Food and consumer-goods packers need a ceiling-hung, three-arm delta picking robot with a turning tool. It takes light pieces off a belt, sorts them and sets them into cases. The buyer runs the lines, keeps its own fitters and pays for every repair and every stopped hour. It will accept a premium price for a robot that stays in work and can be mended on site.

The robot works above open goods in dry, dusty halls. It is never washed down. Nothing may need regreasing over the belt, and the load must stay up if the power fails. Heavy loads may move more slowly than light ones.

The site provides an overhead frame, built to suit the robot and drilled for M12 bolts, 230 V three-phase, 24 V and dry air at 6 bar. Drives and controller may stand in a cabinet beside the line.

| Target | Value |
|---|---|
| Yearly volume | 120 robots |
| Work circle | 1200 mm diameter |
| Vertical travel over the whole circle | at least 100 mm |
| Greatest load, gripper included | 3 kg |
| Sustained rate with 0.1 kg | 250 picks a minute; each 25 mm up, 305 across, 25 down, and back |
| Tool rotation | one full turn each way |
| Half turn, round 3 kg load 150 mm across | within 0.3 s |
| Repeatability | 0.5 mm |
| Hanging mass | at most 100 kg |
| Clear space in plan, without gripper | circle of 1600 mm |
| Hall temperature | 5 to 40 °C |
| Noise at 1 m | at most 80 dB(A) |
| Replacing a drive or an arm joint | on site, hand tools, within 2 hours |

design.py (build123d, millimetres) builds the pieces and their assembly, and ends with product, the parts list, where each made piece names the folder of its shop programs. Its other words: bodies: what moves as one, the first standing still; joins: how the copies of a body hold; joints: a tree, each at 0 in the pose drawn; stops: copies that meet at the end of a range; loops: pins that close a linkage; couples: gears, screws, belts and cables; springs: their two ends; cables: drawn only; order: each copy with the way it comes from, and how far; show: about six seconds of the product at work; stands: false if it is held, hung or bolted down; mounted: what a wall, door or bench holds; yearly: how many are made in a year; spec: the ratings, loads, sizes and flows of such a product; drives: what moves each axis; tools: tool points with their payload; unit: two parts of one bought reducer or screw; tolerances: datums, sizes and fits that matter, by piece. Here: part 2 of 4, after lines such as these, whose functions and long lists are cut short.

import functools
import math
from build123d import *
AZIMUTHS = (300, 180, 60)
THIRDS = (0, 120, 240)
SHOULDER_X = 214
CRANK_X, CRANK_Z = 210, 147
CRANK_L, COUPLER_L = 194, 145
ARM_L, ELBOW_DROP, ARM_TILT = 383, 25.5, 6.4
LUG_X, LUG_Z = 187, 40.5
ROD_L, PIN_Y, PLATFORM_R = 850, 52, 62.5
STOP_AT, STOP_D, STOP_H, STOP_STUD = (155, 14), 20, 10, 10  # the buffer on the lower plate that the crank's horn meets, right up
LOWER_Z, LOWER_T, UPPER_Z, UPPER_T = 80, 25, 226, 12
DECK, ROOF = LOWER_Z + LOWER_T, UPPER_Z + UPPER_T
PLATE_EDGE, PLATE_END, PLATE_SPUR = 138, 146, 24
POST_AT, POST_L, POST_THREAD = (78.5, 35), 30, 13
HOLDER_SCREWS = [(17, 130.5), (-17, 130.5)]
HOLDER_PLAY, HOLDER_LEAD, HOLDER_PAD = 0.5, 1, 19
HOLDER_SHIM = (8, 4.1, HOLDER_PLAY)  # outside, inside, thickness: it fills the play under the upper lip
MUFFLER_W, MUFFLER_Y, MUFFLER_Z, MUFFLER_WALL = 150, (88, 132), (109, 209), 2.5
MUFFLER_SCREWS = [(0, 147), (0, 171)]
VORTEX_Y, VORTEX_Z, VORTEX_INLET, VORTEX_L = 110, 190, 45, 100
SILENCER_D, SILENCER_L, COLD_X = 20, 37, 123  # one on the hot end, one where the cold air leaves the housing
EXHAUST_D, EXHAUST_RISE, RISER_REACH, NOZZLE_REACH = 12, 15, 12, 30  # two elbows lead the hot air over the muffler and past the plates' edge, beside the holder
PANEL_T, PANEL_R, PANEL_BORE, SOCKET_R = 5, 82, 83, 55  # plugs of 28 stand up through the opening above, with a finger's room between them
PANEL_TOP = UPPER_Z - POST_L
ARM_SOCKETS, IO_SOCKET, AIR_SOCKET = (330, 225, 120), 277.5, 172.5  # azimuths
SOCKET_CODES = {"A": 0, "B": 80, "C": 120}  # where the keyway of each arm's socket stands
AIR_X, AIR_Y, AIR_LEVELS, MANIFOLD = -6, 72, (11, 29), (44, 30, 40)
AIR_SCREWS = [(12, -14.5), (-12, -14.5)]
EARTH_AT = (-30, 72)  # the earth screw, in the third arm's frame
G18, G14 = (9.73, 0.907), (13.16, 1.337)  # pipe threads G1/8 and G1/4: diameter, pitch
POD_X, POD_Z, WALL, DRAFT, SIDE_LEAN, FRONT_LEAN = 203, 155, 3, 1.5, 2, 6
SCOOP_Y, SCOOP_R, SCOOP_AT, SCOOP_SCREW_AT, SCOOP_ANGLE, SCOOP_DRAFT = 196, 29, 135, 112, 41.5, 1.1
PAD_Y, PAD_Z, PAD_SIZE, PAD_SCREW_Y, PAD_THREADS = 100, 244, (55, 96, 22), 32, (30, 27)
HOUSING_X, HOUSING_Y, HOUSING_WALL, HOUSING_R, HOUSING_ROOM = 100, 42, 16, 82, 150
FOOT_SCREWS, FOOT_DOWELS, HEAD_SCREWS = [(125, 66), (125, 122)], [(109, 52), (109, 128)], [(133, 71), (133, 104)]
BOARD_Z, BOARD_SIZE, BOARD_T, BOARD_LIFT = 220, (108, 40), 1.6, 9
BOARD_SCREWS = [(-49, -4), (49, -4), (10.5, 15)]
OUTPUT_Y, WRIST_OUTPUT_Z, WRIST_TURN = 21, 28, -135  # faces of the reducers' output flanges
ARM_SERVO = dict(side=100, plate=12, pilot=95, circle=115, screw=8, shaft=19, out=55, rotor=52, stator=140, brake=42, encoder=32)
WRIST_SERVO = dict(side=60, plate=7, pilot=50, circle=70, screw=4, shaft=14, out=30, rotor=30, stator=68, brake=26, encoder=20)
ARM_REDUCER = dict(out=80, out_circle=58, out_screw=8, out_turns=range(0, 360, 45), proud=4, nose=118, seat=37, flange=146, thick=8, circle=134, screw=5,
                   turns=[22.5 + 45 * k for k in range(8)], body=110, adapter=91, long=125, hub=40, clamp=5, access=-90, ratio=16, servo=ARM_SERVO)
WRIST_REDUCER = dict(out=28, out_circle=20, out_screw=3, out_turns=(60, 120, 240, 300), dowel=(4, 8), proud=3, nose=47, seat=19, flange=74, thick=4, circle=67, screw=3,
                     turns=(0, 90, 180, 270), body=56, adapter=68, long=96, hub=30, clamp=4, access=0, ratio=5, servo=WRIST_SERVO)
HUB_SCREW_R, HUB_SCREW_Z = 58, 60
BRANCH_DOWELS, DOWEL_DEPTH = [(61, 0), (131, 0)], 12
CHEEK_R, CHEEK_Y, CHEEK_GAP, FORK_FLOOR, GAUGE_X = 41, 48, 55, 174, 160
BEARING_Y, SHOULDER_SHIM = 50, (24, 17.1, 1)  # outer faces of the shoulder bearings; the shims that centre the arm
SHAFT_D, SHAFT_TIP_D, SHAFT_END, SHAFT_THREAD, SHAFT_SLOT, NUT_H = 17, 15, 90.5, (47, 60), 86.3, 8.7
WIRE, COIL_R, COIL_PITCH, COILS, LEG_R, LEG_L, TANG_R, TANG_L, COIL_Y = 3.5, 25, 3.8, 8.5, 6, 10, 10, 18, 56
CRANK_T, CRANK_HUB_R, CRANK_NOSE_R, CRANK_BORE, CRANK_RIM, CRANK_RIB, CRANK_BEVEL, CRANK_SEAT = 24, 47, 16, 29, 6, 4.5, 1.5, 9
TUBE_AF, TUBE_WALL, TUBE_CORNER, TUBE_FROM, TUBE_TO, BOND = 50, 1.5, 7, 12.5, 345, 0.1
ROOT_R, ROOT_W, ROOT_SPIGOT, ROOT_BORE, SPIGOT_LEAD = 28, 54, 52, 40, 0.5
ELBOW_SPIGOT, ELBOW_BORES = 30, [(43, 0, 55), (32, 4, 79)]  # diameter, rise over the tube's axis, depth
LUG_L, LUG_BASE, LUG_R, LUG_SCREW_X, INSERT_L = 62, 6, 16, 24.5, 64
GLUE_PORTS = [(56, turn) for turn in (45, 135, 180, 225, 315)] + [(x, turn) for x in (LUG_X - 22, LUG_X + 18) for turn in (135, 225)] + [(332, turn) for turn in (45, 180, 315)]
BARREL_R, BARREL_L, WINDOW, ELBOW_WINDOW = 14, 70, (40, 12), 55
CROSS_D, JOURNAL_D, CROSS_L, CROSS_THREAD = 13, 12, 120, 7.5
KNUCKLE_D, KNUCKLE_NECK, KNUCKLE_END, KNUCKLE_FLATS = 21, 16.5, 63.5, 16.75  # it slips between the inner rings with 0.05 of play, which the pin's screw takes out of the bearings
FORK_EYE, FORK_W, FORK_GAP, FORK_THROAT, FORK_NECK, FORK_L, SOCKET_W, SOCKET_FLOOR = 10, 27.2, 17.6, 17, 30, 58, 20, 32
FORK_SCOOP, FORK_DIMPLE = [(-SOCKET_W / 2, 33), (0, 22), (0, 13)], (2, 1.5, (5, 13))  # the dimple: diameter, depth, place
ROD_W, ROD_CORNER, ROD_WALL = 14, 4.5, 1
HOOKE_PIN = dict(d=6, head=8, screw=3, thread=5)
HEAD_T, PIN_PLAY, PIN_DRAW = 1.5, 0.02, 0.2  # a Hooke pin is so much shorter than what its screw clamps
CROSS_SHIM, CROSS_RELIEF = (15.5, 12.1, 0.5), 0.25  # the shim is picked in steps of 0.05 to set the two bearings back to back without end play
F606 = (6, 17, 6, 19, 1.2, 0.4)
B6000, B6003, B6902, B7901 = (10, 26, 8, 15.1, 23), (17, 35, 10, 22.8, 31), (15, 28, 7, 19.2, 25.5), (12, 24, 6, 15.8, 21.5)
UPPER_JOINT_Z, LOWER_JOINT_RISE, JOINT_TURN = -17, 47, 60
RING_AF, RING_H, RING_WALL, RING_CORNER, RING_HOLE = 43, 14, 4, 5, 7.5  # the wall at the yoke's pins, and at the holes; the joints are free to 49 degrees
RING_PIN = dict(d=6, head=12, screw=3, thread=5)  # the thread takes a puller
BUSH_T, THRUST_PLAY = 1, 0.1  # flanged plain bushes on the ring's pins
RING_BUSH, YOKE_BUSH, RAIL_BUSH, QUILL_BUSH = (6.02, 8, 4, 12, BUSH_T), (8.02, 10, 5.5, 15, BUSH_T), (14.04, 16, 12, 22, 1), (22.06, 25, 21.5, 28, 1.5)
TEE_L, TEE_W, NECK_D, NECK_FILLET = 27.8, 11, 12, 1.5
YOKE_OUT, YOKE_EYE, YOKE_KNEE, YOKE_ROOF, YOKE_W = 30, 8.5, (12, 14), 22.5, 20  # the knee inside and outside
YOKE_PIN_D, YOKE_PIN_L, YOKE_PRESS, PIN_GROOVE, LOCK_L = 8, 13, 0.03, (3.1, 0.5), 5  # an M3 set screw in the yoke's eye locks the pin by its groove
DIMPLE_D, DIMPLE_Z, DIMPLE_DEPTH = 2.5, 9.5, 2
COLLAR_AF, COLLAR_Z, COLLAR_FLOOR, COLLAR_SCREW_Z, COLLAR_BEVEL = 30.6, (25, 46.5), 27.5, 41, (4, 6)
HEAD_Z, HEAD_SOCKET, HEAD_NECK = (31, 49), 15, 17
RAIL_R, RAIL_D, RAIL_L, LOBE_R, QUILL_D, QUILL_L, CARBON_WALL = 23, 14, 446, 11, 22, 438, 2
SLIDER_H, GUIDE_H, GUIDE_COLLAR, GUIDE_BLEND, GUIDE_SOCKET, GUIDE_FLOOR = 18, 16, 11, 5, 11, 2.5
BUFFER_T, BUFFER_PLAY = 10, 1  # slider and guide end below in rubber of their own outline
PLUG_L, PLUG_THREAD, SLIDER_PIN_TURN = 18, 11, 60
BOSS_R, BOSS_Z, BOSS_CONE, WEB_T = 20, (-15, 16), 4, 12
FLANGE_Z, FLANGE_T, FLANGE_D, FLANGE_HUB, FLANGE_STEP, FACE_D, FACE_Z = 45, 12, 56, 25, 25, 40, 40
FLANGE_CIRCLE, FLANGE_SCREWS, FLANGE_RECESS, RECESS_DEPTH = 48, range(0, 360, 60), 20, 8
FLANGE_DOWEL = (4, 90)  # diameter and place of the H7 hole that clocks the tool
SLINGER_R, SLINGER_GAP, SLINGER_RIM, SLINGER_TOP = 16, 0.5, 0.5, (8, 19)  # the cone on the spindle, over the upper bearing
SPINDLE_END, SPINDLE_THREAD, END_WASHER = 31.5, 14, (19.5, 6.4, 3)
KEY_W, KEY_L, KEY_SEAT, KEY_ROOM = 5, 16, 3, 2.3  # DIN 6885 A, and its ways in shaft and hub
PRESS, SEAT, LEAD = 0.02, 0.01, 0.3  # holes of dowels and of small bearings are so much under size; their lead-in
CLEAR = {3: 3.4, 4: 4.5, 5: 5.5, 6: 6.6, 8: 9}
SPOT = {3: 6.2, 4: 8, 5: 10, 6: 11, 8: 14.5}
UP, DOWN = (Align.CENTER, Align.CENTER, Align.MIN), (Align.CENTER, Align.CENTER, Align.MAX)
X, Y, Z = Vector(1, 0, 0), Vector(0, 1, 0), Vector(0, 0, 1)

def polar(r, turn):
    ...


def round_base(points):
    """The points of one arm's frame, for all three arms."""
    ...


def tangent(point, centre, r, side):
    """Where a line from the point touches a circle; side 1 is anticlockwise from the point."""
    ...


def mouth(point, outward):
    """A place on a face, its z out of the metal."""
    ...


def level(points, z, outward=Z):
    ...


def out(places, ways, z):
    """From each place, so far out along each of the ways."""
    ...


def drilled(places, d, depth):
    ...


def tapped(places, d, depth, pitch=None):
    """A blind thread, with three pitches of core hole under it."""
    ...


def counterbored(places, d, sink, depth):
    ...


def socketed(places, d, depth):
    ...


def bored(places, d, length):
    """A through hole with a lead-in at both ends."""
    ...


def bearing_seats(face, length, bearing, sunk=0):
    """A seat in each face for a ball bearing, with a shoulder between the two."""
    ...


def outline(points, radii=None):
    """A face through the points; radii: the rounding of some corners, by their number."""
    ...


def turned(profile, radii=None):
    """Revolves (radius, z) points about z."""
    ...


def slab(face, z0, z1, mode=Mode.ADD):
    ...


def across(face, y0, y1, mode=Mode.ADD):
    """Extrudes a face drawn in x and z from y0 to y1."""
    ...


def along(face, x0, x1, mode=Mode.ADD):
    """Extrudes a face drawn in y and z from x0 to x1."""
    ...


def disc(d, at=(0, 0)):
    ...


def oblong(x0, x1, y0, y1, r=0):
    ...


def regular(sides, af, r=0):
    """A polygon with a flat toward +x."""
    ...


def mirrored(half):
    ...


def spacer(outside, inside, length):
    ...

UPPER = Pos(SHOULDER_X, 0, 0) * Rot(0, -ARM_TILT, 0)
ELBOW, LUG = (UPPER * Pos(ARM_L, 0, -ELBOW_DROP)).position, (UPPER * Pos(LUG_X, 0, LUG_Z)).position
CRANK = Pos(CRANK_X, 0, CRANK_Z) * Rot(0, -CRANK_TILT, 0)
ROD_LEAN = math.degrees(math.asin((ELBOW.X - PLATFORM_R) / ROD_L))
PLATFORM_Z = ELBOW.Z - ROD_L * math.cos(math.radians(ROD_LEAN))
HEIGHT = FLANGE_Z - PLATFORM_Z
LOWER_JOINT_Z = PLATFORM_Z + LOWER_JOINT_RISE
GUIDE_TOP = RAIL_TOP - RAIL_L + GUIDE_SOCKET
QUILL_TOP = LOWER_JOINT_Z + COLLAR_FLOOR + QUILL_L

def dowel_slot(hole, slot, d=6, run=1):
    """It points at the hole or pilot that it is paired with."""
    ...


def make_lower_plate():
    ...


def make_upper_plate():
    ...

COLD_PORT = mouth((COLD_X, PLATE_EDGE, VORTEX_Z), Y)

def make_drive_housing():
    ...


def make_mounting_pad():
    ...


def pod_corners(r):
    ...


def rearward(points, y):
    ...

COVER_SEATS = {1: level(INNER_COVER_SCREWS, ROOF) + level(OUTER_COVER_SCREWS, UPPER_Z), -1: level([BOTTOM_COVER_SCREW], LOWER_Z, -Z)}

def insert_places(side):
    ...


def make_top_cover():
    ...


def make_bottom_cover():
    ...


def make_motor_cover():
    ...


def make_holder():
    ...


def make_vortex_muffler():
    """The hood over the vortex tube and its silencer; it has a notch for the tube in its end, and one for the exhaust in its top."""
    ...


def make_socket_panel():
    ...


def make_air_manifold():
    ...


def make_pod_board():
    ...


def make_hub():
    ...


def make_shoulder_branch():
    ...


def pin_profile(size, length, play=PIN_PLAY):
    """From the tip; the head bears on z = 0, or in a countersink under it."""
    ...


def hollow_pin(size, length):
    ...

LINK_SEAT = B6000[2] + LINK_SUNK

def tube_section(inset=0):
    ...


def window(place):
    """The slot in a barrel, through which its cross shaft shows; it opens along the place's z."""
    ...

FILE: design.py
def make_elbow_fitting():
    """Its origin is on the cross shaft's axis."""
    back, a, w = TUBE_TO - ARM_L, TUBE_AF / 2, BARREL_L / 2
    top, flat = ELBOW_DROP + a, a * math.tan(math.pi / 8)
    chin = (back, ELBOW_DROP - a)
    with BuildPart() as fitting:
        along(outline(mirrored([(w, -BARREL_R - 1), (w, BARREL_R), (a, 24), (a, ELBOW_DROP + flat), (flat, top)]), {2: 11, 3: TUBE_CORNER, 4: TUBE_CORNER, 5: TUBE_CORNER, 6: TUBE_CORNER, 7: 11}), back, BARREL_R)
        across(outline([chin, tangent(chin, (0, 0), BARREL_R, 1), (BARREL_R, 0), (BARREL_R, top + 1), (back, top + 1)]) + disc(2 * BARREL_R), -w, w, Mode.INTERSECT)
        slab(outline([(back, -a), (-BARREL_R, -w), (BARREL_R, -w), (BARREL_R, w), (-BARREL_R, w), (back, a)]), -BARREL_R, top, Mode.INTERSECT)
        along(Pos(0, ELBOW_DROP) * tube_section(TUBE_WALL + BOND), back - ELBOW_SPIGOT, back)
        chamfer(fitting.faces().sort_by(Axis.X)[0].edges(), SPIGOT_LEAD)
        for d, rise, depth in ELBOW_BORES:
            drilled([mouth((back - ELBOW_SPIGOT, 0, ELBOW_DROP + rise), -X)], d, depth)
        bearing_seats(mouth((0, w, 0), Y), BARREL_L, B7901)
        window(Rot(0, 90 + ELBOW_WINDOW, 0))
    return fitting.part


# ---------------------------------------------------------------- Hooke joints and rods
CROSS_SHOULDER = BARREL_L / 2 - B7901[2] - CROSS_RELIEF
KNUCKLE_FROM, KNUCKLE_FLOOR = BARREL_L / 2 + CROSS_SHIM[2], CROSS_L / 2 + 1.5
CROSS_HALF = [(JOURNAL_D / 2 - 0.51, CROSS_L / 2), (JOURNAL_D / 2 - 0.01, CROSS_L / 2 - 0.5), (JOURNAL_D / 2 - 0.01, CROSS_SHOULDER), (CROSS_D / 2, CROSS_SHOULDER)]
KNUCKLE_OUTSIDE = [(KNUCKLE_NECK / 2, KNUCKLE_FROM), (KNUCKLE_NECK / 2, 41), (KNUCKLE_D / 2, 45), (KNUCKLE_D / 2, KNUCKLE_END)]


def make_cross_shaft():
    with BuildPart() as shaft:
        turned([(0, CROSS_L / 2), *CROSS_HALF, *((r, -z) for r, z in reversed(CROSS_HALF)), (0, -CROSS_L / 2)])
        tapped([mouth((0, 0, s * CROSS_L / 2), Z * s) for s in (1, -1)], 4, CROSS_THREAD)
        drilled([mouth((CROSS_D / 2, 0, s * PIN_Y), X) for s in (1, -1)], HOOKE_PIN["d"], CROSS_D)
    return shaft.part


def make_knuckle():
    with BuildPart() as knuckle:
        turned([(0, KNUCKLE_FROM), *KNUCKLE_OUTSIDE, (0, KNUCKLE_END)])
        socketed([mouth((0, 0, KNUCKLE_FROM), -Z)], JOURNAL_D, KNUCKLE_FLOOR - KNUCKLE_FROM)
        drilled([mouth((0, 0, KNUCKLE_END), Z)], 6.5, 5)
        slab(oblong(-KNUCKLE_FLATS / 2, KNUCKLE_FLATS / 2, -KNUCKLE_D, KNUCKLE_D), KNUCKLE_FROM, KNUCKLE_END, Mode.INTERSECT)
        chamfer(knuckle.faces().sort_by(Axis.Z)[-1].outer_wire().edges(), SPIGOT_LEAD)  # leads in between the bearings
        drilled([mouth((KNUCKLE_D / 2, 0, PIN_Y), X)], HOOKE_PIN["d"], KNUCKLE_D)
    return knuckle.part


def rod_section(grow=0):
    return oblong(-ROD_W / 2 - grow, ROD_W / 2 + grow, -ROD_W / 2 - grow, ROD_W / 2 + grow, ROD_CORNER + grow)


def make_rod_fork():
    """The pin lies along x and the rod along z; the neck is scooped on the inner side, so that it swings 48 degrees."""
    w, s, (d, deep, dimple) = FORK_W / 2, SOCKET_W / 2, FORK_DIMPLE
    with BuildPart() as fork:
        along(outline([(FORK_EYE, 0), (s, FORK_L), (-s, FORK_L), *FORK_SCOOP, tangent(FORK_SCOOP[-1], (0, 0), FORK_EYE, 1)], {4: 5, 5: 4.5}) + disc(2 * FORK_EYE), -w, w)
        across(outline(mirrored([(w, -FORK_EYE - 1), (w, FORK_THROAT), (s, FORK_NECK - 1), (s, FORK_L)]), {2: 5, 5: 5}), -s, s, Mode.INTERSECT)
        slab(oblong(-w, w, -w, w) - oblong(-s, s, -s, s, 5), FORK_NECK + 1, FORK_L, Mode.SUBTRACT)
        across(oblong(-FORK_GAP / 2, FORK_GAP / 2, -20, FORK_THROAT, 6), -s, s, Mode.SUBTRACT)
        slab(rod_section(BOND), SOCKET_FLOOR, FORK_L, Mode.SUBTRACT)
        chamfer(fork.faces().sort_by(Axis.Z)[-1].inner_wires().edges(), SPIGOT_LEAD)
        bored([mouth((w, 0, 0), X)], F606[1] - SEAT, FORK_W)  # the bearings are pressed in on the bench, until their flanges seat on the ears
        drilled([mouth((side * w, *dimple), X * side) for side in (1, -1)], d, deep)
        drilled([mouth((s, 0, FORK_L - 9), X)], 3.5, SOCKET_W)  # glue ports
    return fork.part


HOOKE_HALF = FORK_W / 2 + F606[4] + F606[5]
HOOKE_PIN_L = 2 * HOOKE_HALF - PIN_DRAW


def make_hooke_pin():
    return hollow_pin(HOOKE_PIN, HOOKE_PIN_L)


def make_platform():
    w, r = BARREL_L / 2, BARREL_R
    inner, (low, high) = PLATFORM_R - r, BOSS_Z
    with BuildPart() as platform:
        with BuildSketch(Plane.XY.offset(-WEB_T / 2)) as web:
            add(outline(round_base([(inner + 1, -w), (inner + 1, w), (inner - 3, w), polar(31, 60), tuple(Vector(inner - 3, -w).rotate(Axis.Z, 120))[:2]]), {3: 9, 8: 9, 13: 9}))
            for turn in THIRDS:
                for s in (1, -1):
                    add(Rot(0, 0, turn) * outline([(BOSS_R + 3, s * 2.5), (inner - 2, s * 2.5), (inner - 2, s * 28), (BOSS_R + 3, s * 17)], dict.fromkeys(range(4), 4.5)), mode=Mode.SUBTRACT)
        extrude(amount=WEB_T)
        barrel = Plane.XZ * (oblong(inner, PLATFORM_R, -r, r) + disc(2 * r, (PLATFORM_R, 0)))
        for turn in THIRDS:
            extrude(Rot(0, 0, turn) * barrel, w, both=True)
            bearing_seats(Rot(0, 0, turn) * mouth((PLATFORM_R, w, 0), Y), BARREL_L, B7901)
            window(Rot(0, 0, turn) * Pos(PLATFORM_R, 0, 0) * Rot(0, 90, 0))
        turned([(0, low), (BOSS_R - BOSS_CONE, low), (BOSS_R, low + BOSS_CONE), (BOSS_R, high - BOSS_CONE), (BOSS_R - BOSS_CONE, high), (0, high)])
        bearing_seats(mouth((0, 0, high), Z), high - low, B6902)
    return platform.part


# ---------------------------------------------------------------- fourth axis
TEE_R = 14.3
SPINDLE_R, SHOULDER_R, SLINGER_Z = B6902[0] / 2 - 0.005, 9.5, BOSS_Z[1] + SLINGER_GAP
SPINDLE_JOURNAL = [(SPINDLE_R - 0.5, -SPINDLE_END), (SPINDLE_R, 0.5 - SPINDLE_END), (SPINDLE_R, BOSS_Z[1]), (SHOULDER_R, BOSS_Z[1]), (SHOULDER_R, SLINGER_Z), (SLINGER_R, SLINGER_Z)]
SPINDLE_CONE = [(SLINGER_R, SLINGER_Z + SLINGER_RIM), SLINGER_TOP]
SPINDLE_HEAD = [(NECK_D / 2, SLINGER_TOP[1]), (NECK_D / 2, LOWER_JOINT_RISE - TEE_W / 2), (TEE_R, LOWER_JOINT_RISE - TEE_W / 2), (TEE_R, LOWER_JOINT_RISE + TEE_W / 2)]
STUB_TOP = WRIST_OUTPUT_Z - UPPER_JOINT_Z
STUB_PLATE, STUB_R, STUB_SLOT_RUN = 4, 16, 0.3
STUB_PROFILE = [(TEE_R, -TEE_W / 2), (TEE_R, TEE_W / 2), (NECK_D / 2, TEE_W / 2), (NECK_D / 2, STUB_TOP - STUB_PLATE), (STUB_R, STUB_TOP - STUB_PLATE), (STUB_R, STUB_TOP + 2)]
FLANGE_NOSE, FLANGE_FLOOR = BOSS_Z[0], RECESS_DEPTH - FACE_Z
FLANGE_PROFILE = [(SHOULDER_R, FLANGE_NOSE), (SHOULDER_R, FLANGE_NOSE - 0.6), (FLANGE_HUB / 2, FLANGE_NOSE - 0.6), (FLANGE_HUB / 2, -FLANGE_STEP), (FLANGE_HUB / 2 + 0.5, -FLANGE_STEP),
                  (FLANGE_HUB / 2 + 0.5, FLANGE_T - FLANGE_Z), (FLANGE_D / 2, FLANGE_T - FLANGE_Z), (FLANGE_D / 2, -FLANGE_Z)]
FLANGE_FACE = [(FACE_D / 2 + 0.5, -FLANGE_Z), (FACE_D / 2, 0.5 - FLANGE_Z), (FACE_D / 2, -FACE_Z), (FLANGE_RECESS / 2 + 0.5, -FACE_Z), (FLANGE_RECESS / 2, 0.5 - FACE_Z),
               (FLANGE_RECESS / 2, FLANGE_FLOOR)]
FLANGE_GROOVE = (FLANGE_T / 2 - FLANGE_Z, 1.5, 1)  # middle, width, depth
KEY = Plane((B6902[0] / 2 - KEY_SEAT, 0, KEY_L / 2 - SPINDLE_END), x_dir=Z, z_dir=X).location  # on the floor of its way


def tee_head(z):
    """Cuts a turned head, and the rounding of its neck, to the bar that lies in a joint ring."""
    reach = TEE_W / 2 + NECK_FILLET
    slab(disc(40) - oblong(-TEE_L / 2, TEE_L / 2, -TEE_W / 2, TEE_W / 2), z - reach, z + reach, Mode.SUBTRACT)
    bored([mouth((TEE_L / 2, 0, z), X)], RING_PIN["d"] - PRESS, TEE_L)


def neck_corners(profile):
    """The roundings at both ends of the neck, by their number in a profile."""
    return {k: NECK_FILLET for k, (r, _) in enumerate(profile) if r == NECK_D / 2}


def stub_dowel(r):
    """The place of the dowel in a reducer's output flange."""
    return polar(r["out_circle"] / 2, 90)


def make_drive_stub():
    """With the peak torque and the joint at its full bend, the neck's roundings see 240 MPa."""
    r, profile = WRIST_REDUCER, [(0, -TEE_W / 2), *STUB_PROFILE, (0, STUB_TOP + 2)]
    with BuildPart() as stub:
        turned(profile, neck_corners(profile))
        tee_head(0)
        socketed([mouth((0, 0, STUB_TOP + 2), Z)], r["out"], 2)  # pilot on the reducer's flange
        drilled(level([polar(r["out_circle"] / 2, t) for t in r["out_turns"]], STUB_TOP), CLEAR[3], STUB_PLATE)
        slab(dowel_slot((0, 0), stub_dowel(r), r["dowel"][0], STUB_SLOT_RUN), STUB_TOP - STUB_PLATE, STUB_TOP, Mode.SUBTRACT)
    return stub.part


def make_spindle():
    profile = [(0, -SPINDLE_END), *SPINDLE_JOURNAL, *SPINDLE_CONE, *SPINDLE_HEAD, (0, LOWER_JOINT_RISE + TEE_W / 2)]
    with BuildPart() as spindle:
        turned(profile, neck_corners(profile))
        tee_head(LOWER_JOINT_RISE)
        tapped([mouth((0, 0, -SPINDLE_END), -Z)], 6, SPINDLE_THREAD)  # its screw clamps flange, inner rings and spacer
        with BuildSketch(Plane(KEY * Pos(-KEY_W / 2, 0, 0))):  # open at the spindle's end
            SlotOverall(KEY_L + KEY_W, KEY_W)
        extrude(amount=KEY_W, mode=Mode.SUBTRACT)
    return spindle.part


SPINDLE_SPACER = (2 * SHOULDER_R, B6902[0] + 0.1, BOSS_Z[1] - BOSS_Z[0] - 2 * B6902[2])


def make_bearing_spacer():
    return spacer(*SPINDLE_SPACER)


def make_spindle_washer():
    return spacer(*END_WASHER)


def make_tool_flange():
    z, w, deep = FLANGE_GROOVE
    with BuildPart() as flange:
        turned([(0, FLANGE_NOSE), *FLANGE_PROFILE, *FLANGE_FACE, (0, FLANGE_FLOOR)])
        slab(disc(FLANGE_D + 2) - disc(FLANGE_D - 2 * deep), z - w / 2, z + w / 2, Mode.SUBTRACT)
        socketed([mouth((0, 0, FLANGE_NOSE), Z)], B6902[0], FLANGE_Z)
        slab(oblong(0, B6902[0] / 2 + KEY_ROOM, -KEY_W / 2, KEY_W / 2), FLANGE_FLOOR, FLANGE_NOSE, Mode.SUBTRACT)
        drilled(level([polar(FLANGE_CIRCLE / 2, t) for t in FLANGE_SCREWS], -FLANGE_Z, -Z), 4, FLANGE_T)  # M4
        drilled(level([polar(FLANGE_CIRCLE / 2, FLANGE_DOWEL[1])], -FLANGE_Z, -Z), FLANGE_DOWEL[0], FLANGE_T)
    return flange.part


RING_SEAT, YOKE_IN = TEE_L / 2 + THRUST_PLAY + BUSH_T, RING_AF / 2 + BUSH_T + THRUST_PLAY
RING_PIN_L = RING_AF / 2 + THRUST_PLAY


def make_joint_ring():
    """The tee lies along x, between the flanges of two bushes; the yoke grips the flanges of two more, along y. The holes' edges see 210 MPa at the most."""
    a, b = RING_SEAT, RING_AF / 2 - RING_WALL
    corner = (RING_AF / 2 - RING_CORNER) * math.sqrt(2)
    with BuildPart() as ring:
        slab(regular(8, RING_AF, 3) - outline(mirrored([(corner - b, -b), (a, a - corner), (a, corner - a), (corner - b, b)]), dict.fromkeys(range(8), 4.5)), -RING_H / 2, RING_H / 2)
        for turn, bush in ((0, RING_BUSH), (90, YOKE_BUSH)):
            bored([Rot(0, 0, turn) * mouth((RING_AF / 2, 0, 0), X)], bush[1], RING_AF)
            drilled([Rot(0, 0, turn + 45) * mouth((RING_AF / 2, 0, 0), X)], RING_HOLE, RING_AF)
    return ring.part


def make_ring_pin():
    """Two are pressed into a tee, until their tips meet."""
    with BuildPart() as pin:
        turned([(0, -RING_PIN_L), *pin_profile(RING_PIN, RING_PIN_L, 0), (0, HEAD_T)])
        tapped([mouth((0, 0, HEAD_T), Z)], RING_PIN["screw"], RING_PIN["thread"])
    return pin.part


LOCK_Y = (YOKE_IN + YOKE_OUT) / 2
GROOVE_Z = [LOCK_Y - YOKE_OUT + s * PIN_GROOVE[0] / 2 for s in (-1, 1)]
YOKE_PIN_PROFILE = [(YOKE_PIN_D / 2 - 0.4, -YOKE_PIN_L), (YOKE_PIN_D / 2, 0.4 - YOKE_PIN_L), (YOKE_PIN_D / 2, 0)]
YOKE_LOCKS = [mouth((0, s * LOCK_Y, -YOKE_EYE), -Z) for s in (1, -1)]


def make_yoke_pin():
    """It is pressed in until its end, at z = 0, is flush with the yoke."""
    with BuildPart() as pin:
        turned([(0, -YOKE_PIN_L), *YOKE_PIN_PROFILE, (0, 0)])
        slab(disc(2 * YOKE_PIN_D) - disc(YOKE_PIN_D - 2 * PIN_GROOVE[1]), *GROOVE_Z, Mode.SUBTRACT)
    return pin.part


def yoke_arms(*shoulder):
    """Two arms that reach down to the pins of a joint ring; shoulder: their outline (y, z) on the way up."""
    w, top = YOKE_W / 2, shoulder[-1][1]
    along(outline(mirrored([(YOKE_OUT, -YOKE_EYE - 1), (YOKE_OUT, YOKE_KNEE[1]), *shoulder]), {2: 4.5, 5: 4.5} if len(shoulder) > 1 else None), -w, w)
    along(outline(mirrored([(YOKE_IN, -YOKE_EYE - 1), (YOKE_IN, YOKE_KNEE[0]), (10, YOKE_ROOF)]), dict.fromkeys((1, 2, 3, 4), 4.5)), -w, w, Mode.SUBTRACT)
    across(outline(mirrored([tangent((w, top - 7), (0, 0), YOKE_EYE, -1), (w, top - 7), (w, top)])) + disc(2 * YOKE_EYE), -YOKE_OUT, YOKE_OUT, Mode.INTERSECT)
    bored([mouth((0, YOKE_OUT, 0), Y)], YOKE_PIN_D - YOKE_PRESS, 2 * YOKE_OUT)
    drilled(YOKE_LOCKS, 3, YOKE_EYE)  # M3
    drilled([mouth((0, s * YOKE_OUT, DIMPLE_Z), Y * s) for s in (1, -1)], DIMPLE_D, DIMPLE_DEPTH)


def lobes():
    """The three-lobed outline of the telescope's blocks."""
    with BuildSketch(mode=Mode.PRIVATE) as face:
        Circle(COLLAR_AF / 2 + 2.2)
        with PolarLocations(RAIL_R / 2, 3):
            SlotCenterToCenter(RAIL_R, 2 * LOBE_R)
        fillet([v for v in face.vertices() if abs(math.hypot(v.X, v.Y) - COLLAR_AF / 2 - 2.2) < 0.01], 5.5)
    return face.sketch


def collar_section():
    return regular(6, COLLAR_AF, 6)


RAILS = [polar(RAIL_R, t) for t in THIRDS]


def make_head_yoke():
    with BuildPart() as yoke:
        yoke_arms((HEAD_NECK, HEAD_Z[0] - 7), (HEAD_NECK, HEAD_Z[0]))
        slab(lobes(), *HEAD_Z)
        socketed(level(RAILS, HEAD_Z[1]), RAIL_D + BOND, HEAD_SOCKET)
        drilled(level([(0, 0)], HEAD_Z[1]), 16, HEAD_SOCKET)
    return yoke.part


COLLAR_SCREWS = [Rot(0, 0, t) * mouth((COLLAR_AF / 2, 0, COLLAR_SCREW_Z), X) for t in THIRDS]  # their tips pin the quill


def make_foot_yoke():
    a = COLLAR_AF / 2
    with BuildPart() as yoke:
        yoke_arms((a + 3, COLLAR_Z[0]))
        slab(collar_section(), *COLLAR_Z)
        for s in (1, -1):
            across(outline([(s * a, COLLAR_Z[0]), (s * (a - COLLAR_BEVEL[0]), COLLAR_Z[0]), (s * a, COLLAR_Z[0] + COLLAR_BEVEL[1])]), -YOKE_OUT, YOKE_OUT, Mode.SUBTRACT)
        socketed(level([(0, 0)], COLLAR_Z[1]), QUILL_D + BOND, COLLAR_Z[1] - COLLAR_FLOOR)
        drilled(COLLAR_SCREWS, 3, 6)
    return yoke.part


SLIDER_PIN = Rot(0, 0, SLIDER_PIN_TURN) * mouth((0, 0, -SLIDER_H / 2), X)


def make_telescope_slider():
    with BuildPart() as slider:
        slab(lobes(), -SLIDER_H, 0)
        bored(level(RAILS, 0), RAIL_BUSH[1], SLIDER_H)
        bored(level([(0, 0)], 0), QUILL_D + BOND, SLIDER_H)
        drilled([SLIDER_PIN * Pos(0, 0, QUILL_D)], 4, QUILL_D + RAIL_R + LOBE_R)  # spring pin, behind the bond
    return slider.part


def make_telescope_guide():
    with BuildPart() as guide:
        slab(collar_section(), -GUIDE_H - GUIDE_COLLAR, -GUIDE_H)
        extrude(Plane.XY.offset(-GUIDE_H) * regular(6, COLLAR_AF + 2 * GUIDE_BLEND, 6 + GUIDE_BLEND), GUIDE_BLEND, dir=-Z, taper=45)
        slab(lobes(), -GUIDE_H - GUIDE_COLLAR, 0, Mode.INTERSECT)
        slab(lobes(), -GUIDE_H, 0)
        drilled(level([(0, 0)], 0), QUILL_BUSH[3] + 0.4, QUILL_BUSH[4])
        bored(level([(0, 0)], -QUILL_BUSH[4]), QUILL_BUSH[1], GUIDE_H + GUIDE_COLLAR - QUILL_BUSH[4])
        socketed(level(RAILS, 0), RAIL_D + BOND, GUIDE_SOCKET)  # the rails are bonded in, and their screws draw them onto the floor
        counterbored(level(RAILS, -GUIDE_H - GUIDE_BLEND, -Z), 4, GUIDE_BLEND + GUIDE_H - GUIDE_SOCKET - GUIDE_FLOOR, GUIDE_BLEND + GUIDE_H)
        drilled([Rot(0, 0, AZIMUTHS[0]) * mouth((QUILL_D, 0, 2 - GUIDE_H), X)], 3, QUILL_D)
    return guide.part


BUFFER_HOLES = [(0, 0, QUILL_D + BUFFER_PLAY), *((x, y, RAIL_D + BUFFER_PLAY) for x, y in RAILS)]


def buffer(section, holes):
    with BuildPart() as rubber:
        slab(section, -BUFFER_T, 0)
        for x, y, d in holes:
            drilled(level([(x, y)], 0), d, BUFFER_T)
    return rubber.part


def make_slider_buffer():
    return buffer(lobes(), BUFFER_HOLES)


def make_guide_buffer():
    return buffer(collar_section(), BUFFER_HOLES[:1])


PLUG_R = (RAIL_D - BOND) / 2 - CARBON_WALL
PLUG_PROFILE = [(PLUG_R, 0), (PLUG_R, PLUG_L - SPIGOT_LEAD), (PLUG_R - SPIGOT_LEAD, PLUG_L)]


def make_rail_plug():
    with BuildPart() as plug:
        turned([(0, 0), *PLUG_PROFILE, (0, PLUG_L)])
        tapped([mouth((0, 0, 0), -Z)], 4, PLUG_THREAD)
    return plug.part


# ---------------------------------------------------------------- bought parts
def socket(af, z, depth):
    slab(regular(6, af), z - depth, z, Mode.SUBTRACT)


def shank(d, length):
    c = min(0.12 * d, 0.6)
    return [(0, -length), (d / 2 - c, -length), (d / 2, c - length), (d / 2, 0)]


def make_cap_screw(d, length):  # ISO 4762
    head, key = {3: (5.5, 2.5), 4: (7, 3), 5: (8.5, 4), 6: (10, 5), 8: (13, 6)}[d]
    with BuildPart() as screw:
        turned([*shank(d, length), (head / 2, 0), (head / 2, 0.9 * d), (0.45 * head, d), (0, d)])
        socket(key, d, 0.55 * d)
    return screw.part


def make_button_screw(d, length):  # ISO 7380
    head, key = {3: 5.7, 4: 7.6, 6: 10.5}[d], {3: 2, 4: 2.5, 6: 4}[d]
    with BuildPart() as screw:
        turned([*shank(d, length), (head / 2, 0), (head / 2, 0.08 * d), (0.454 * head, 0.22 * d), (0.39 * d, 0.55 * d), (0, 0.55 * d)])
        socket(key, 0.55 * d, 0.33 * d)
    return screw.part


def make_sunk_screw(d, length):  # ISO 10642
    head = 2.24 * d
    with BuildPart() as screw:
        turned([*shank(d, length)[:-1], (d / 2, (d - head) / 2), (head / 2, 0), (0, 0)])
        socket(4, 0, 0.44 * d)
    return screw.part

def make_pin_screw(size):
    with BuildPart() as screw:
        turned([*shank(size["screw"], size["thread"]), (size["head"] / 2, 0), (size["head"] / 2, HEAD_T - 0.3), (size["head"] / 2 - 0.3, HEAD_T), (0, HEAD_T)])
        socket(size["screw"] / 2, HEAD_T, 1.2)
    return screw.part


def make_set_screw(d, length):  # ISO 4026
    with BuildPart() as screw:
        turned([*shank(d, length), (0, 0)])
        socket(d / 2, 0, 0.58 * d)
    return screw.part


def make_dowel(d, length):  # ISO 2338
    with BuildPart() as dowel:
        Cylinder(d / 2, length, align=UP)
        chamfer(dowel.edges().filter_by(GeomType.CIRCLE), d / 10)
    return dowel.part


def make_spring_pin(d, length):  # ISO 8752, as fitted; the slot faces -y, and is turned into the line of the load
    half = [(0.3 * d, length / 2), (0.4 * d, length / 2), (d / 2, length / 2 - 0.2 * d)]
    with BuildPart() as pin:
        turned([*half, *((r, -z) for r, z in reversed(half))])
        slab(oblong(-0.06 * d, 0.06 * d, -d, 0), -length / 2, length / 2, Mode.SUBTRACT)
    return pin.part


def make_key():  # DIN 6885 A
    with BuildPart() as key:
        with BuildSketch():
            SlotOverall(KEY_L, KEY_W)
        extrude(amount=KEY_W)
        chamfer(key.faces().filter_by(Axis.Z).edges(), LEAD)
    return key.part


def make_bush(size):
    """The flange seats on z = 0."""
    inside, outside, length, flange, thick = size
    bore, tip = inside / 2, thick - length
    with BuildPart() as bush:
        turned([(bore, thick - LEAD), (bore + LEAD, thick), (flange / 2, thick), (flange / 2, 0), (outside / 2, 0), (outside / 2, tip + 0.5), (outside / 2 - LEAD, tip), (bore, tip)])
    return bush.part


def make_sleeve(outside, inside, z0, z1):
    with BuildPart() as sleeve:
        slab(disc(outside) - disc(inside), z0, z1)
    return sleeve.part


def make_stop_buffer():
    """The stud points to -z."""
    with BuildPart() as stop:
        turned([*shank(6, STOP_STUD), (STOP_D / 2, 0), (STOP_D / 2, STOP_H), (0, STOP_H)], {5: 1})
    return stop.part


def make_plain_ring(size, outer):
    bore, outside, width, inner, _ = size
    return spacer(outside, inner + 0.5, width) if outer else spacer(inner, bore, width)


def race(size):
    return size[0] + 0.32 * (size[1] - size[0])


def make_inner_ring(size):
    """The flange seats on z = 0, and the bearing reaches into its seat toward -z."""
    bore, _, width, _, flange, overhang = size
    return make_sleeve(race(size), bore, flange - width - overhang, flange + overhang)


def make_outer_ring(size):
    _, outside, width, flange_d, flange, _ = size
    with BuildPart() as ring:
        slab(disc(outside), flange - width, 0)
        slab(disc(flange_d), 0, flange)
        drilled([Pos(0, 0, flange)], race(size) + 0.4, width)
    return ring.part


def make_lock_nut():  # GUK
    with BuildPart() as nut:
        turned([(SHAFT_D / 2, 0), (11.2, 0), (14, 1.4), (14, 6.3), (12, 6.3), (12, NUT_H - 0.7), (11.3, NUT_H), (SHAFT_D / 2, NUT_H)])
        with PolarLocations(14.1, 4):
            Box(4, 4, 2 * NUT_H, mode=Mode.SUBTRACT)
    return nut.part


def make_arm_tube():
    with BuildPart() as tube:
        along(tube_section() - tube_section(TUBE_WALL), TUBE_FROM, TUBE_TO)
        for x, turn in GLUE_PORTS:
            drilled([Pos(x, 0, 0) * Rot(turn, 0, 0) * Pos(0, 0, TUBE_AF / 2)], 4, 3)
        drilled(level([(LUG_X + s * LUG_SCREW_X, 0) for s in (1, -1)], TUBE_AF / 2), CLEAR[5], 3)
    return tube.part


def make_rod():
    with BuildPart() as rod:
        slab(rod_section() - rod_section(-ROD_WALL), SOCKET_FLOOR, ROD_L - SOCKET_FLOOR)
    return rod.part


def make_quill():
    with BuildPart() as quill:
        slab(disc(QUILL_D) - disc(QUILL_D - 2 * CARBON_WALL), -QUILL_L, 0)
        drilled([SLIDER_PIN * Pos(0, 0, QUILL_D)], 4, 2 * QUILL_D)
        drilled([Pos(0, 0, -QUILL_L - COLLAR_FLOOR) * Rot(0, 0, JOINT_TURN) * screw for screw in COLLAR_SCREWS], 3.1, 9)
    return quill.part


def servo_screws(s):
    return [polar(s["circle"] / 2, 45 + 90 * k) for k in range(4)]


def make_servo_stator(s):
    """The mounting face lies on z = 0 and the shaft points to -z."""
    a = s["side"] / 2
    with BuildPart() as stator:
        slab(oblong(-a, a, -a, a, 0.08 * a + 2), 0, s["plate"])
        slab(regular(8, s["side"], 4), s["plate"], s["stator"])
        slab(disc(s["pilot"]), -3, 0)
        if s is ARM_SERVO:
            slab(oblong(-a - 24, -a, -8, 20, 5), 60, 105)  # power and brake plug
        drilled(level(servo_screws(s), s["plate"]), CLEAR[s["screw"]], s["plate"])
        slab(disc(s["rotor"] + 1), s["plate"] + 4, s["stator"] - 10, Mode.SUBTRACT)
        slab(disc(s["shaft"] + 0.1), -3, s["stator"], Mode.SUBTRACT)
    return stator.part


def make_servo_rotor(s):
    with BuildPart() as rotor:
        slab(disc(s["shaft"]), -s["out"], s["stator"])
        slab(disc(s["rotor"]), s["plate"] + 4.1, s["stator"] - 10.1)
        slab(disc(0.6 * s["shaft"]), s["stator"], s["stator"] + s["brake"] + 10)
        slab(disc(0.6 * s["side"]), s["stator"] + 8, s["stator"] + 13)  # brake disc
    return rotor.part


def make_servo_brake(s):
    with BuildPart() as brake:
        slab(regular(8, s["side"], 4) - disc(0.6 * s["shaft"] + 1), s["stator"], s["stator"] + s["brake"])
        slab(disc(0.6 * s["side"] + 2), s["stator"] + 7.7, s["stator"] + 13.3, Mode.SUBTRACT)
    return brake.part


WRIST_SOCKET = mouth((-WRIST_SERVO["side"] / 2 - 32, 0, WRIST_SERVO["stator"] + WRIST_SERVO["brake"] + 32), -X)  # on the terminal box, above the upper plate


def make_servo_encoder(s):
    a, z = s["side"] / 2, s["stator"] + s["brake"]
    with BuildPart() as encoder:
        slab(outline(mirrored([(0.55 * a, -0.85 * a), (0.85 * a, -0.55 * a), (0.85 * a, 0.55 * a), (0.55 * a, 0.85 * a)])), z, z + s["encoder"])
        if s is ARM_SERVO:
            slab(oblong(-a - 16, -0.8 * a, -26, -10, 4), z + 2, z + 26)  # encoder plug
        else:
            across(outline([(-0.8 * a, z), (-a - 0.5, z), (-a - 0.5, z - 18), (-a - 32, z - 18), (-a - 32, z + 42), (-a - 7, z + 42), (-a - 7, z + 16), (-0.8 * a, z + 16)]), -16, 16)
            slab(oblong(-a - 32, -a - 7, -27, 27, 2), z - 18, z + 42)  # terminal box
            drilled([WRIST_SOCKET], 16, 16)  # M16 x 1.5
        drilled([mouth((0, 0, z), -Z)], 0.6 * s["shaft"] + 1, 11)
    return encoder.part


def hub_top(r):
    return r["long"] - 6


def clamp_seat(r):
    """Where the screw of the clamping hub bears; it is reached through a hole in the case."""
    return Rot(0, 0, r["access"]) * mouth(((r["hub"] + r["servo"]["shaft"]) / 4, -r["clamp"], hub_top(r) - 6), -Y)


def make_reducer_case(r):
    """The output flange's face lies on z = 0, and the motor toward +z."""
    s, a = r["servo"], r["servo"]["side"] / 2
    with BuildPart() as case:
        slab(disc(r["nose"]), r["proud"], r["seat"])
        slab(disc(r["flange"]), r["seat"], r["seat"] + r["thick"])
        slab(disc(r["body"]), r["seat"] + r["thick"], r["adapter"])
        slab(oblong(-a, a, -a, a, 0.08 * a + 2), r["adapter"], r["long"])
        slab(disc(r["out"] + 0.1), 0, r["proud"] + 3, Mode.SUBTRACT)
        slab(disc(r["out"] + 10.1), r["proud"] + 3, r["long"] - s["out"] - 8, Mode.SUBTRACT)
        slab(disc(r["hub"] + 0.1), r["proud"] + 3, r["long"], Mode.SUBTRACT)
        slab(disc(s["pilot"]), r["long"] - 4, r["long"], Mode.SUBTRACT)
        slab(disc(r["hub"] + 10), hub_top(r) - 13, r["long"], Mode.SUBTRACT)
        drilled([clamp_seat(r) * Pos(0, 0, a)], SPOT[r["clamp"]], a)
        drilled(level([polar(r["circle"] / 2, t) for t in r["turns"]], r["seat"] + r["thick"]), CLEAR[r["screw"]], r["thick"])
        drilled(level(servo_screws(s), r["long"]), s["screw"], 2.5 * s["screw"])
    return case.part


def make_reducer_output(r):
    top = r["long"] - r["servo"]["out"] - 8.1
    with BuildPart() as output:
        slab(disc(r["out"]), 0, top)
        slab(disc(r["out"] + 10), r["proud"] + 3.1, top)  # planet carrier
        drilled([Pos(0, 0, top)], r["servo"]["shaft"] - 2, 20)
        drilled(level([polar(r["out_circle"] / 2, t) for t in r["out_turns"]], 0, -Z), r["out_screw"], 2.5 * r["out_screw"])
        if "dowel" in r:
            drilled(level([stub_dowel(r)], 0, -Z), r["dowel"][0] - PRESS, r["dowel"][1] - STUB_PLATE + 0.5)
    return output.part


def make_reducer_input(r):
    s, z = r["servo"], r["long"] - r["servo"]["out"]
    with BuildPart() as hub:
        slab(disc(r["hub"]), z - 7, hub_top(r))
        slab(disc(s["shaft"] - 3), z - 27, z - 7)  # sun pinion
        slab(disc(s["shaft"]), z - 1, hub_top(r), Mode.SUBTRACT)
        slab(Rot(0, 0, r["access"]) * oblong(0, r["hub"], -0.75, 0.75), hub_top(r) - 16, hub_top(r), Mode.SUBTRACT)  # slit of the clamping hub
        counterbored([clamp_seat(r) * Pos(0, 0, 20)], r["clamp"], 20, 20 + r["clamp"])
        drilled([clamp_seat(r)], r["clamp"], 25)
    return hub.part


def make_vortex_tube():
    """Along z: the cold end screws in below z = 0; the air comes in from -y."""
    a, end = VORTEX_INLET, VORTEX_L
    with BuildPart() as tube:
        turned([(3, -9), (G14[0] / 2, -9), (G14[0] / 2, 7), (8, 7), (8, a - 9), (11, a - 9), (11, a + 9), (6, a + 12), (6, end - 16), (8, end - 16), (8, end),
                (G18[0] / 2, end), (G18[0] / 2, end - 7.5), (3, end - 7.5), (3, end - 14), (4, end - 14), (4, a + 5), (8, a + 5), (8, a - 5), (3, a - 5)])
        slab(regular(6, 16) - disc(8), 7, 15)
        across(disc(16, (0, a)), -21, -8.5)
        across(disc(3, (0, a)), -21, -7, Mode.SUBTRACT)
        drilled([mouth((0, -21, a), -Y)], G18[0], 8.5)
    return tube.part


def make_vortex_nut():  # locks the tube with its inlet pointing down
    with BuildPart() as nut:
        slab(regular(6, 17) - disc(G14[0]), 0, 5)
    return nut.part


def make_silencer():
    """It screws in below z = 0; the air passes straight through its lining."""
    r, end = SILENCER_D / 2, SILENCER_L
    with BuildPart() as silencer:
        turned([(3, -6), (G18[0] / 2, -6), (G18[0] / 2, 0), (7, 0), (7, 5), (r, 5), (r, end - 1), (r - 1, end), (G18[0] / 2, end), (G18[0] / 2, end - 7.5), (4, end - 7.5), (4, 5), (3, 0)])
        slab(regular(6, 17) - disc(12), 0, 5)
    return silencer.part


def make_exhaust_elbow(reach, thread=0):
    """It screws in below z = 0, and blows toward -x, where it may end in a thread of that depth."""
    with BuildPart() as elbow:
        slab(disc(G18[0]), -6, 0)
        slab(regular(6, 14), 0, 5)
        slab(disc(EXHAUST_D + 1), 5, EXHAUST_RISE + 7)
        along(disc(EXHAUST_D, (0, EXHAUST_RISE)), -reach, 0)
        slab(disc(6), -6, EXHAUST_RISE + 4.5, Mode.SUBTRACT)
        along(disc(8, (0, EXHAUST_RISE)), -reach, 0, Mode.SUBTRACT)
        if thread:
            drilled([mouth((-reach, 0, EXHAUST_RISE), -X)], G18[0], thread)
    return elbow.part


PUSH_IN_FITTING_TUBE = 8  # tube outside diameter
PUSH_IN_FITTING_D = 9.73  # thread diameter, major
PUSH_IN_FITTING_PITCH = 0.907  # thread pitch
PUSH_IN_FITTING_LT = 6  # thread length
PUSH_IN_FITTING_HEX = 14  # width across flats
PUSH_IN_FITTING_HEX_H = 5  # height of the hexagon
PUSH_IN_FITTING_BODY = 13.8  # body diameter
PUSH_IN_FITTING_H = 18.5  # height of the body over the seat
PUSH_IN_FITTING_COLLAR = 2.5  # height of the release collar over the body
PUSH_IN_FITTING_INSERT = 18.5  # depth that the tube goes in, from the collar's top
PUSH_IN_FITTING_ORIFICE = 6  # narrowest bore


def make_push_in_fitting_body():
    up, down = (Align.CENTER, Align.CENTER, Align.MIN), (Align.CENTER, Align.CENTER, Align.MAX)
    with BuildPart() as body:
        Cylinder(PUSH_IN_FITTING_BODY / 2, PUSH_IN_FITTING_H, align=up)
        chamfer(body.faces().sort_by(Axis.Z)[-1].edges(), 0.6)
        with BuildSketch():
            RegularPolygon(PUSH_IN_FITTING_HEX / 2, 6, major_radius=False)
        extrude(amount=PUSH_IN_FITTING_HEX_H)
        Cylinder(PUSH_IN_FITTING_D / 2, PUSH_IN_FITTING_LT, align=down)
        chamfer(body.faces().sort_by(Axis.Z)[0].edges(), PUSH_IN_FITTING_PITCH * 0.6)
        Cylinder(PUSH_IN_FITTING_ORIFICE / 2, 2 * PUSH_IN_FITTING_H + 2 * PUSH_IN_FITTING_LT, mode=Mode.SUBTRACT)
        with Locations((0, 0, PUSH_IN_FITTING_H)):
            Cylinder(PUSH_IN_FITTING_TUBE / 2 + 0.1, PUSH_IN_FITTING_INSERT - PUSH_IN_FITTING_COLLAR, align=down, mode=Mode.SUBTRACT)  # the tube stops here
            Cylinder(PUSH_IN_FITTING_TUBE / 2 + 1, 6, align=down, mode=Mode.SUBTRACT)  # room for the collar's sleeve
    return body.part


def make_push_in_fitting_collar():
    up = (Align.CENTER, Align.CENTER, Align.MIN)
    with BuildPart() as collar:
        with Locations((0, 0, PUSH_IN_FITTING_H - 4.5)):
            Cylinder(PUSH_IN_FITTING_TUBE / 2 + 0.95, 4.5 + PUSH_IN_FITTING_COLLAR, align=up)
        with Locations((0, 0, PUSH_IN_FITTING_H + 1.1)):
            Cylinder(PUSH_IN_FITTING_TUBE / 2 + 2, PUSH_IN_FITTING_COLLAR - 1.1, align=up)
        chamfer(collar.faces().sort_by(Axis.Z)[-1].edges(), 0.3)
        with Locations((0, 0, PUSH_IN_FITTING_H)):
            Cylinder(PUSH_IN_FITTING_TUBE / 2 + 0.1, 20, mode=Mode.SUBTRACT)
    return collar.part


def make_air_inlet():
    with BuildPart() as inlet:
        turned([(0, -15), (7.5, -15), (8, -14.5), (8, 0), (6.9, 0), (6.9, 17.5), (5, 17.5), (6, 20), (0, 20)])
        slab(regular(6, 19), 0, 5)
        drilled([Pos(0, 0, 20), mouth((0, 0, -15), -Z)], 8.2, 16)
        drilled([Pos(0, 0, 20)], 6, 35)
    return inlet.part


def make_solenoid_valve():
    with BuildPart() as valve:
        slab(oblong(-18, 18, -20, 11, 2), 0, 4)
        slab(oblong(-15, 15, -10, 11, 1), 4, 19)
        along(oblong(-10, 11, 19, 32, 4), -22, 22)  # coil
        along(disc(14, (0, AIR_LEVELS[0])), -30, 30)
        drilled([mouth((s * 30, 0, AIR_LEVELS[0]), X * s) for s in (1, -1)], 8.2, 17)
        drilled([mouth((30, 0, AIR_LEVELS[0]), X)], 6, 60)
        drilled(level(AIR_SCREWS, 4), CLEAR[4], 4)
    return valve.part


def make_pressure_switch():
    with BuildPart() as switch:
        slab(disc(G18[0]), -6, 0)
        slab(regular(6, 14), 0, 5)
        slab(disc(13), 5, 15)
        drilled([mouth((0, 0, -6), -Z)], 3, 8)
    return switch.part


def make_socket(thread, flange, high, pins, code=0):
    with BuildPart() as body:
        slab(disc(thread), -15, 0)
        slab(regular(6, flange), 0, 4)
        slab(disc(flange - 2), 4, high)
        slab(disc(flange - 6) - disc(flange - 10), high - 9, high, Mode.SUBTRACT)
        slab(Rot(0, 0, code) * oblong(flange / 2 - 6, flange / 2 - 4, -0.6, 0.6), high - 9, high, Mode.SUBTRACT)  # keyway
        drilled(level([polar(flange / 4 - 2, 360 * k / pins) for k in range(pins)], high), flange / 16, 8)
    return body.part


def make_earth_tag():
    with BuildPart() as tag:
        slab(disc(9) + oblong(0, 10, -2.5, 2.5) - disc(4.3), 0, 0.8)
        along(disc(5, (0, 2.5)), 9, 17)  # crimp barrel
    return tag.part


def make_post():
    with BuildPart() as post:
        slab(regular(6, 10), 0, POST_L)
        drilled([mouth((0, 0, POST_L), Z), mouth((0, 0, 0), -Z)], 5, POST_THREAD)
    return post.part


# ---------------------------------------------------------------- places
TOP = Pos(0, 0, HEIGHT)
ARMS = [TOP * Rot(0, 0, turn) for turn in AZIMUTHS]
TO_Y, BOTH_Y, BOTH_X = Rot(-90, 0, 0), [Rot(-90, 0, 0), Rot(90, 0, 0)], [Rot(0, 90, 0), Rot(0, -90, 0)]
REDUCER, OUTPUT = Pos(CRANK_X, OUTPUT_Y, CRANK_Z) * TO_Y, CRANK * Pos(0, OUTPUT_Y, 0) * TO_Y
SERVO = REDUCER * Pos(0, 0, ARM_REDUCER["long"])
WRIST = TOP * Pos(0, 0, WRIST_OUTPUT_Z) * Rot(0, 0, WRIST_TURN)
WRIST_MOTOR = WRIST * Pos(0, 0, WRIST_REDUCER["long"])
SHOULDER = Pos(SHOULDER_X, 0, 0)
LINK_EYES = [CRANK * Pos(CRANK_L, 0, 0), UPPER * Pos(LUG_X, 0, LUG_Z)]
CROSSES = [Pos(ELBOW) * Rot(0, ROD_LEAN + 180, 0), Pos(PLATFORM_R, 0, PLATFORM_Z) * Rot(0, ROD_LEAN, 0)]  # z points along the rods
CROSS_ENDS = [cross * Rot(0, 0, turn) for cross in CROSSES for turn in (0, 180)]
HOOKES = [end * Pos(0, PIN_Y, 0) for end in CROSS_ENDS]
JOINTS = [TOP * Pos(0, 0, z) * Rot(0, 0, JOINT_TURN) for z in (UPPER_JOINT_Z, LOWER_JOINT_Z)]
PLATFORM = TOP * Pos(0, 0, PLATFORM_Z)
SPINDLE = PLATFORM * Rot(0, 0, JOINT_TURN)
BOARD = Plane((CRANK_X, PLATE_EDGE + BOARD_LIFT, BOARD_Z), x_dir=-X, z_dir=Y).location
VORTEX = Pos(HOUSING_X, VORTEX_Y, VORTEX_Z) * Rot(0, -90, 0) * Rot(0, 0, -90)
VORTEX_PORT = VORTEX * mouth((0, -21, VORTEX_INLET), -Y)
HOT_END = VORTEX * Pos(0, 0, VORTEX_L)
EXHAUST = HOT_END * Pos(0, 0, SILENCER_L) * Rot(0, 0, -90)
NOZZLE = Pos((EXHAUST * Pos(-RISER_REACH, 0, EXHAUST_RISE)).position) * Rot(0, 0, -90)
MANIFOLD_AT, VALVE_AT = (arm * Pos(AIR_X, AIR_Y, DECK) for arm in ARMS[:2])
MANIFOLD_PORTS = [MANIFOLD_AT * mouth((s * MANIFOLD[0] / 2, 0, z), X * s) for z in AIR_LEVELS for s in (1, -1)]
FRAME = ARMS[2]
EARTH_TAG = FRAME * Pos(*EARTH_AT, DECK) * Rot(0, 0, -20)


def each_arm(*places):
    return [arm * place for arm in ARMS for place in places]


def on_panel(turns):
    return [TOP * Pos(*polar(SOCKET_R, t), PANEL_TOP) for t in turns]


def circle_of(place, r, turns, z):
    return [place * Pos(*polar(r, t), z) for t in turns]


def copies(part, places):
    return [place * part for place in places]


LINK_BEARINGS = each_arm(*out(LINK_EYES, BOTH_Y, CRANK_T / 2 - LINK_SEAT))
CROSS_BEARINGS = each_arm(*out(CROSS_ENDS, [TO_Y], BARREL_L / 2 - B7901[2]))
HOOKE_BEARINGS = each_arm(*out(HOOKES, BOTH_X, FORK_W / 2))
RING_BUSHES, YOKE_BUSHES = out(JOINTS, BOTH_X, -RING_SEAT), out(JOINTS, BOTH_Y, RING_AF / 2)
YOKES = [JOINTS[0] * Rot(0, 180, 0), JOINTS[1]]
SPINDLE_BEARINGS = [PLATFORM * Pos(0, 0, z) for z in (BOSS_Z[1] - B6902[2], BOSS_Z[0])]
SLIDER, GUIDE = TOP * Pos(0, 0, QUILL_TOP), TOP * Pos(0, 0, GUIDE_TOP)
SHOULDER_BEARINGS = each_arm(*out([SHOULDER], BOTH_Y, BEARING_Y - B6003[2]))
CAPS = out([SHOULDER], BOTH_Y, CHEEK_Y)
SPRINGS = out([SHOULDER], BOTH_Y, COIL_Y)

if __name__ == "__main__":
    dowel, cover_screw, m8x25, m5x16 = make_dowel(6, 20), make_button_screw(4, 10), make_cap_screw(8, 25), make_cap_screw(5, 16)
    m4x12 = make_cap_screw(4, 12)
    assembly = Compound(children=[
        FRAME * Pos(0, 0, LOWER_Z) * make_lower_plate(),  # Lower plate-1
        FRAME * Pos(0, 0, UPPER_Z) * make_upper_plate(),  # Upper plate-1
        *copies(make_drive_housing(), ARMS),  # Drive housing
        *copies(dowel, each_arm(*level(FOOT_DOWELS, DECK - 10))),  # Housing dowel
        *copies(make_cap_screw(8, 35), each_arm(*level(FOOT_SCREWS, LOWER_Z + 9, -Z))),  # Housing foot screw
        *copies(m8x25, each_arm(*level(HEAD_SCREWS, ROOF - 6))),  # Housing head screw
        *copies(make_mounting_pad(), each_arm(Pos(POD_X, PAD_Y, PAD_Z))),  # Mounting pad
        *copies(m8x25, each_arm(*level([(POD_X, PAD_Y + y) for y in (-PAD_SCREW_Y, PAD_SCREW_Y)], PAD_Z + PAD_SIZE[2] - 9))),  # Pad screw
        *copies(make_reducer_case(ARM_REDUCER), each_arm(REDUCER)),  # Arm reducer case
        *copies(make_reducer_output(ARM_REDUCER), each_arm(OUTPUT)),  # Arm reducer output
        *copies(make_reducer_input(ARM_REDUCER), each_arm(REDUCER)),  # Arm reducer input
        *copies(make_cap_screw(5, 20), each_arm(*circle_of(REDUCER, ARM_REDUCER["circle"] / 2, ARM_REDUCER["turns"], ARM_REDUCER["seat"] + ARM_REDUCER["thick"]))),  # Arm reducer screw
        *copies(make_servo_stator(ARM_SERVO), each_arm(SERVO)),  # Arm servo stator
        *copies(make_servo_rotor(ARM_SERVO), each_arm(SERVO)),  # Arm servo rotor
        *copies(make_servo_brake(ARM_SERVO), each_arm(SERVO)),  # Arm servo brake
        *copies(make_servo_encoder(ARM_SERVO), each_arm(SERVO)),  # Arm servo encoder
        *copies(m8x25, each_arm(*[SERVO * Pos(*p, ARM_SERVO["plate"]) for p in servo_screws(ARM_SERVO)])),  # Arm servo screw
        *copies(m5x16, each_arm(REDUCER * clamp_seat(ARM_REDUCER))),  # Arm clamp screw
        *copies(make_pod_board(), each_arm(BOARD)),  # Pod board
        *copies(make_button_screw(3, 8), each_arm(*[BOARD * Pos(*p, BOARD_T) for p in BOARD_SCREWS])),  # Board screw
        *copies(make_top_cover(), ARMS),  # Top cover
        *copies(make_bottom_cover(), ARMS),  # Bottom cover
        *copies(make_motor_cover(), ARMS),  # Motor cover
        *copies(cover_screw, each_arm(*out(COVER_SEATS[1] + COVER_SEATS[-1], [Pos()], WALL))),  # Cover screw
        *copies(make_sleeve(5, 4, -6, 0), each_arm(*insert_places(1), *insert_places(-1))),  # Cover insert
        *copies(make_cap_screw(4, 20), each_arm(*rearward(pod_corners(SCOOP_SCREW_AT), SCOOP_Y))),  # Motor cover screw
        *copies(make_holder(), ARMS),  # Holder
        *copies(spacer(*HOLDER_SHIM), each_arm(*level(HOLDER_SCREWS, ROOF))),  # Holder shim
        *copies(cover_screw, each_arm(*level(HOLDER_SCREWS, ROOF + HOLDER_PLAY + 2.5), *level(HOLDER_SCREWS, LOWER_Z - 2.5, -Z))),  # Holder screw
        *copies(make_vortex_muffler(), ARMS),  # Vortex muffler
        *copies(cover_screw, each_arm(*[mouth((x, MUFFLER_Y[1] - MUFFLER_WALL, z), -Y) for x, z in MUFFLER_SCREWS])),  # Muffler screw
        *copies(make_vortex_tube(), each_arm(VORTEX)),  # Vortex tube
        *copies(make_vortex_nut(), each_arm(VORTEX)),  # Vortex lock nut
        *copies(make_silencer(), each_arm(HOT_END, COLD_PORT)),  # Air silencer
        *copies(make_exhaust_elbow(RISER_REACH, 7), each_arm(EXHAUST)),  # Exhaust elbow
        *copies(make_exhaust_elbow(NOZZLE_REACH), each_arm(NOZZLE)),  # Exhaust nozzle
        *copies(make_push_in_fitting_body(), each_arm(VORTEX_PORT) + MANIFOLD_PORTS),  # Air fitting body
        *copies(make_push_in_fitting_collar(), each_arm(VORTEX_PORT) + MANIFOLD_PORTS),  # Air fitting collar
        MANIFOLD_AT * make_air_manifold(),  # Air manifold-1
        *copies(make_cap_screw(4, 50), [MANIFOLD_AT * Pos(*p, MANIFOLD[2]) for p in AIR_SCREWS]),  # Manifold screw
        MANIFOLD_AT * Pos(0, 0, MANIFOLD[2]) * make_pressure_switch(),  # Pressure switch-1
        VALVE_AT * make_solenoid_valve(),  # Solenoid valve-1
        *copies(m4x12, [VALVE_AT * Pos(*p, 4) for p in AIR_SCREWS]),  # Valve screw
        EARTH_TAG * make_earth_tag(),  # Earth ring terminal-1
        EARTH_TAG * Pos(0, 0, 0.8) * m4x12,  # Earth screw-1
        TOP * Pos(0, 0, PANEL_TOP) * make_socket_panel(),  # Socket panel-1
        *copies(make_post(), each_arm(Pos(*POST_AT, PANEL_TOP))),  # Panel post
        *copies(m5x16, each_arm(*level([POST_AT], ROOF - 6), *level([POST_AT], PANEL_TOP - PANEL_T, -Z))),  # Post screw
        on_panel(ARM_SOCKETS)[0] * make_socket(20, 25, 22, 13, SOCKET_CODES["A"]),  # Power socket A-1
        on_panel(ARM_SOCKETS)[1] * make_socket(20, 25, 22, 13, SOCKET_CODES["B"]),  # Power socket B-1
        on_panel(ARM_SOCKETS)[2] * make_socket(20, 25, 22, 13, SOCKET_CODES["C"]),  # Power socket C-1
        *copies(make_socket(16, 18, 14, 5), on_panel([IO_SOCKET])),  # Signal socket
        *copies(make_air_inlet(), on_panel([AIR_SOCKET])),  # Air inlet
        TOP * Rot(0, 0, AZIMUTHS[2]) * make_hub(),  # Hub-1
        *copies(make_cap_screw(6, 35), each_arm(*level([polar(HUB_SCREW_R, 60)], HUB_SCREW_Z, -Z))),  # Hub screw
        *copies(make_shoulder_branch(), ARMS),  # Shoulder branch
        *copies(dowel, each_arm(*level(BRANCH_DOWELS, LOWER_Z - 10))),  # Branch dowel
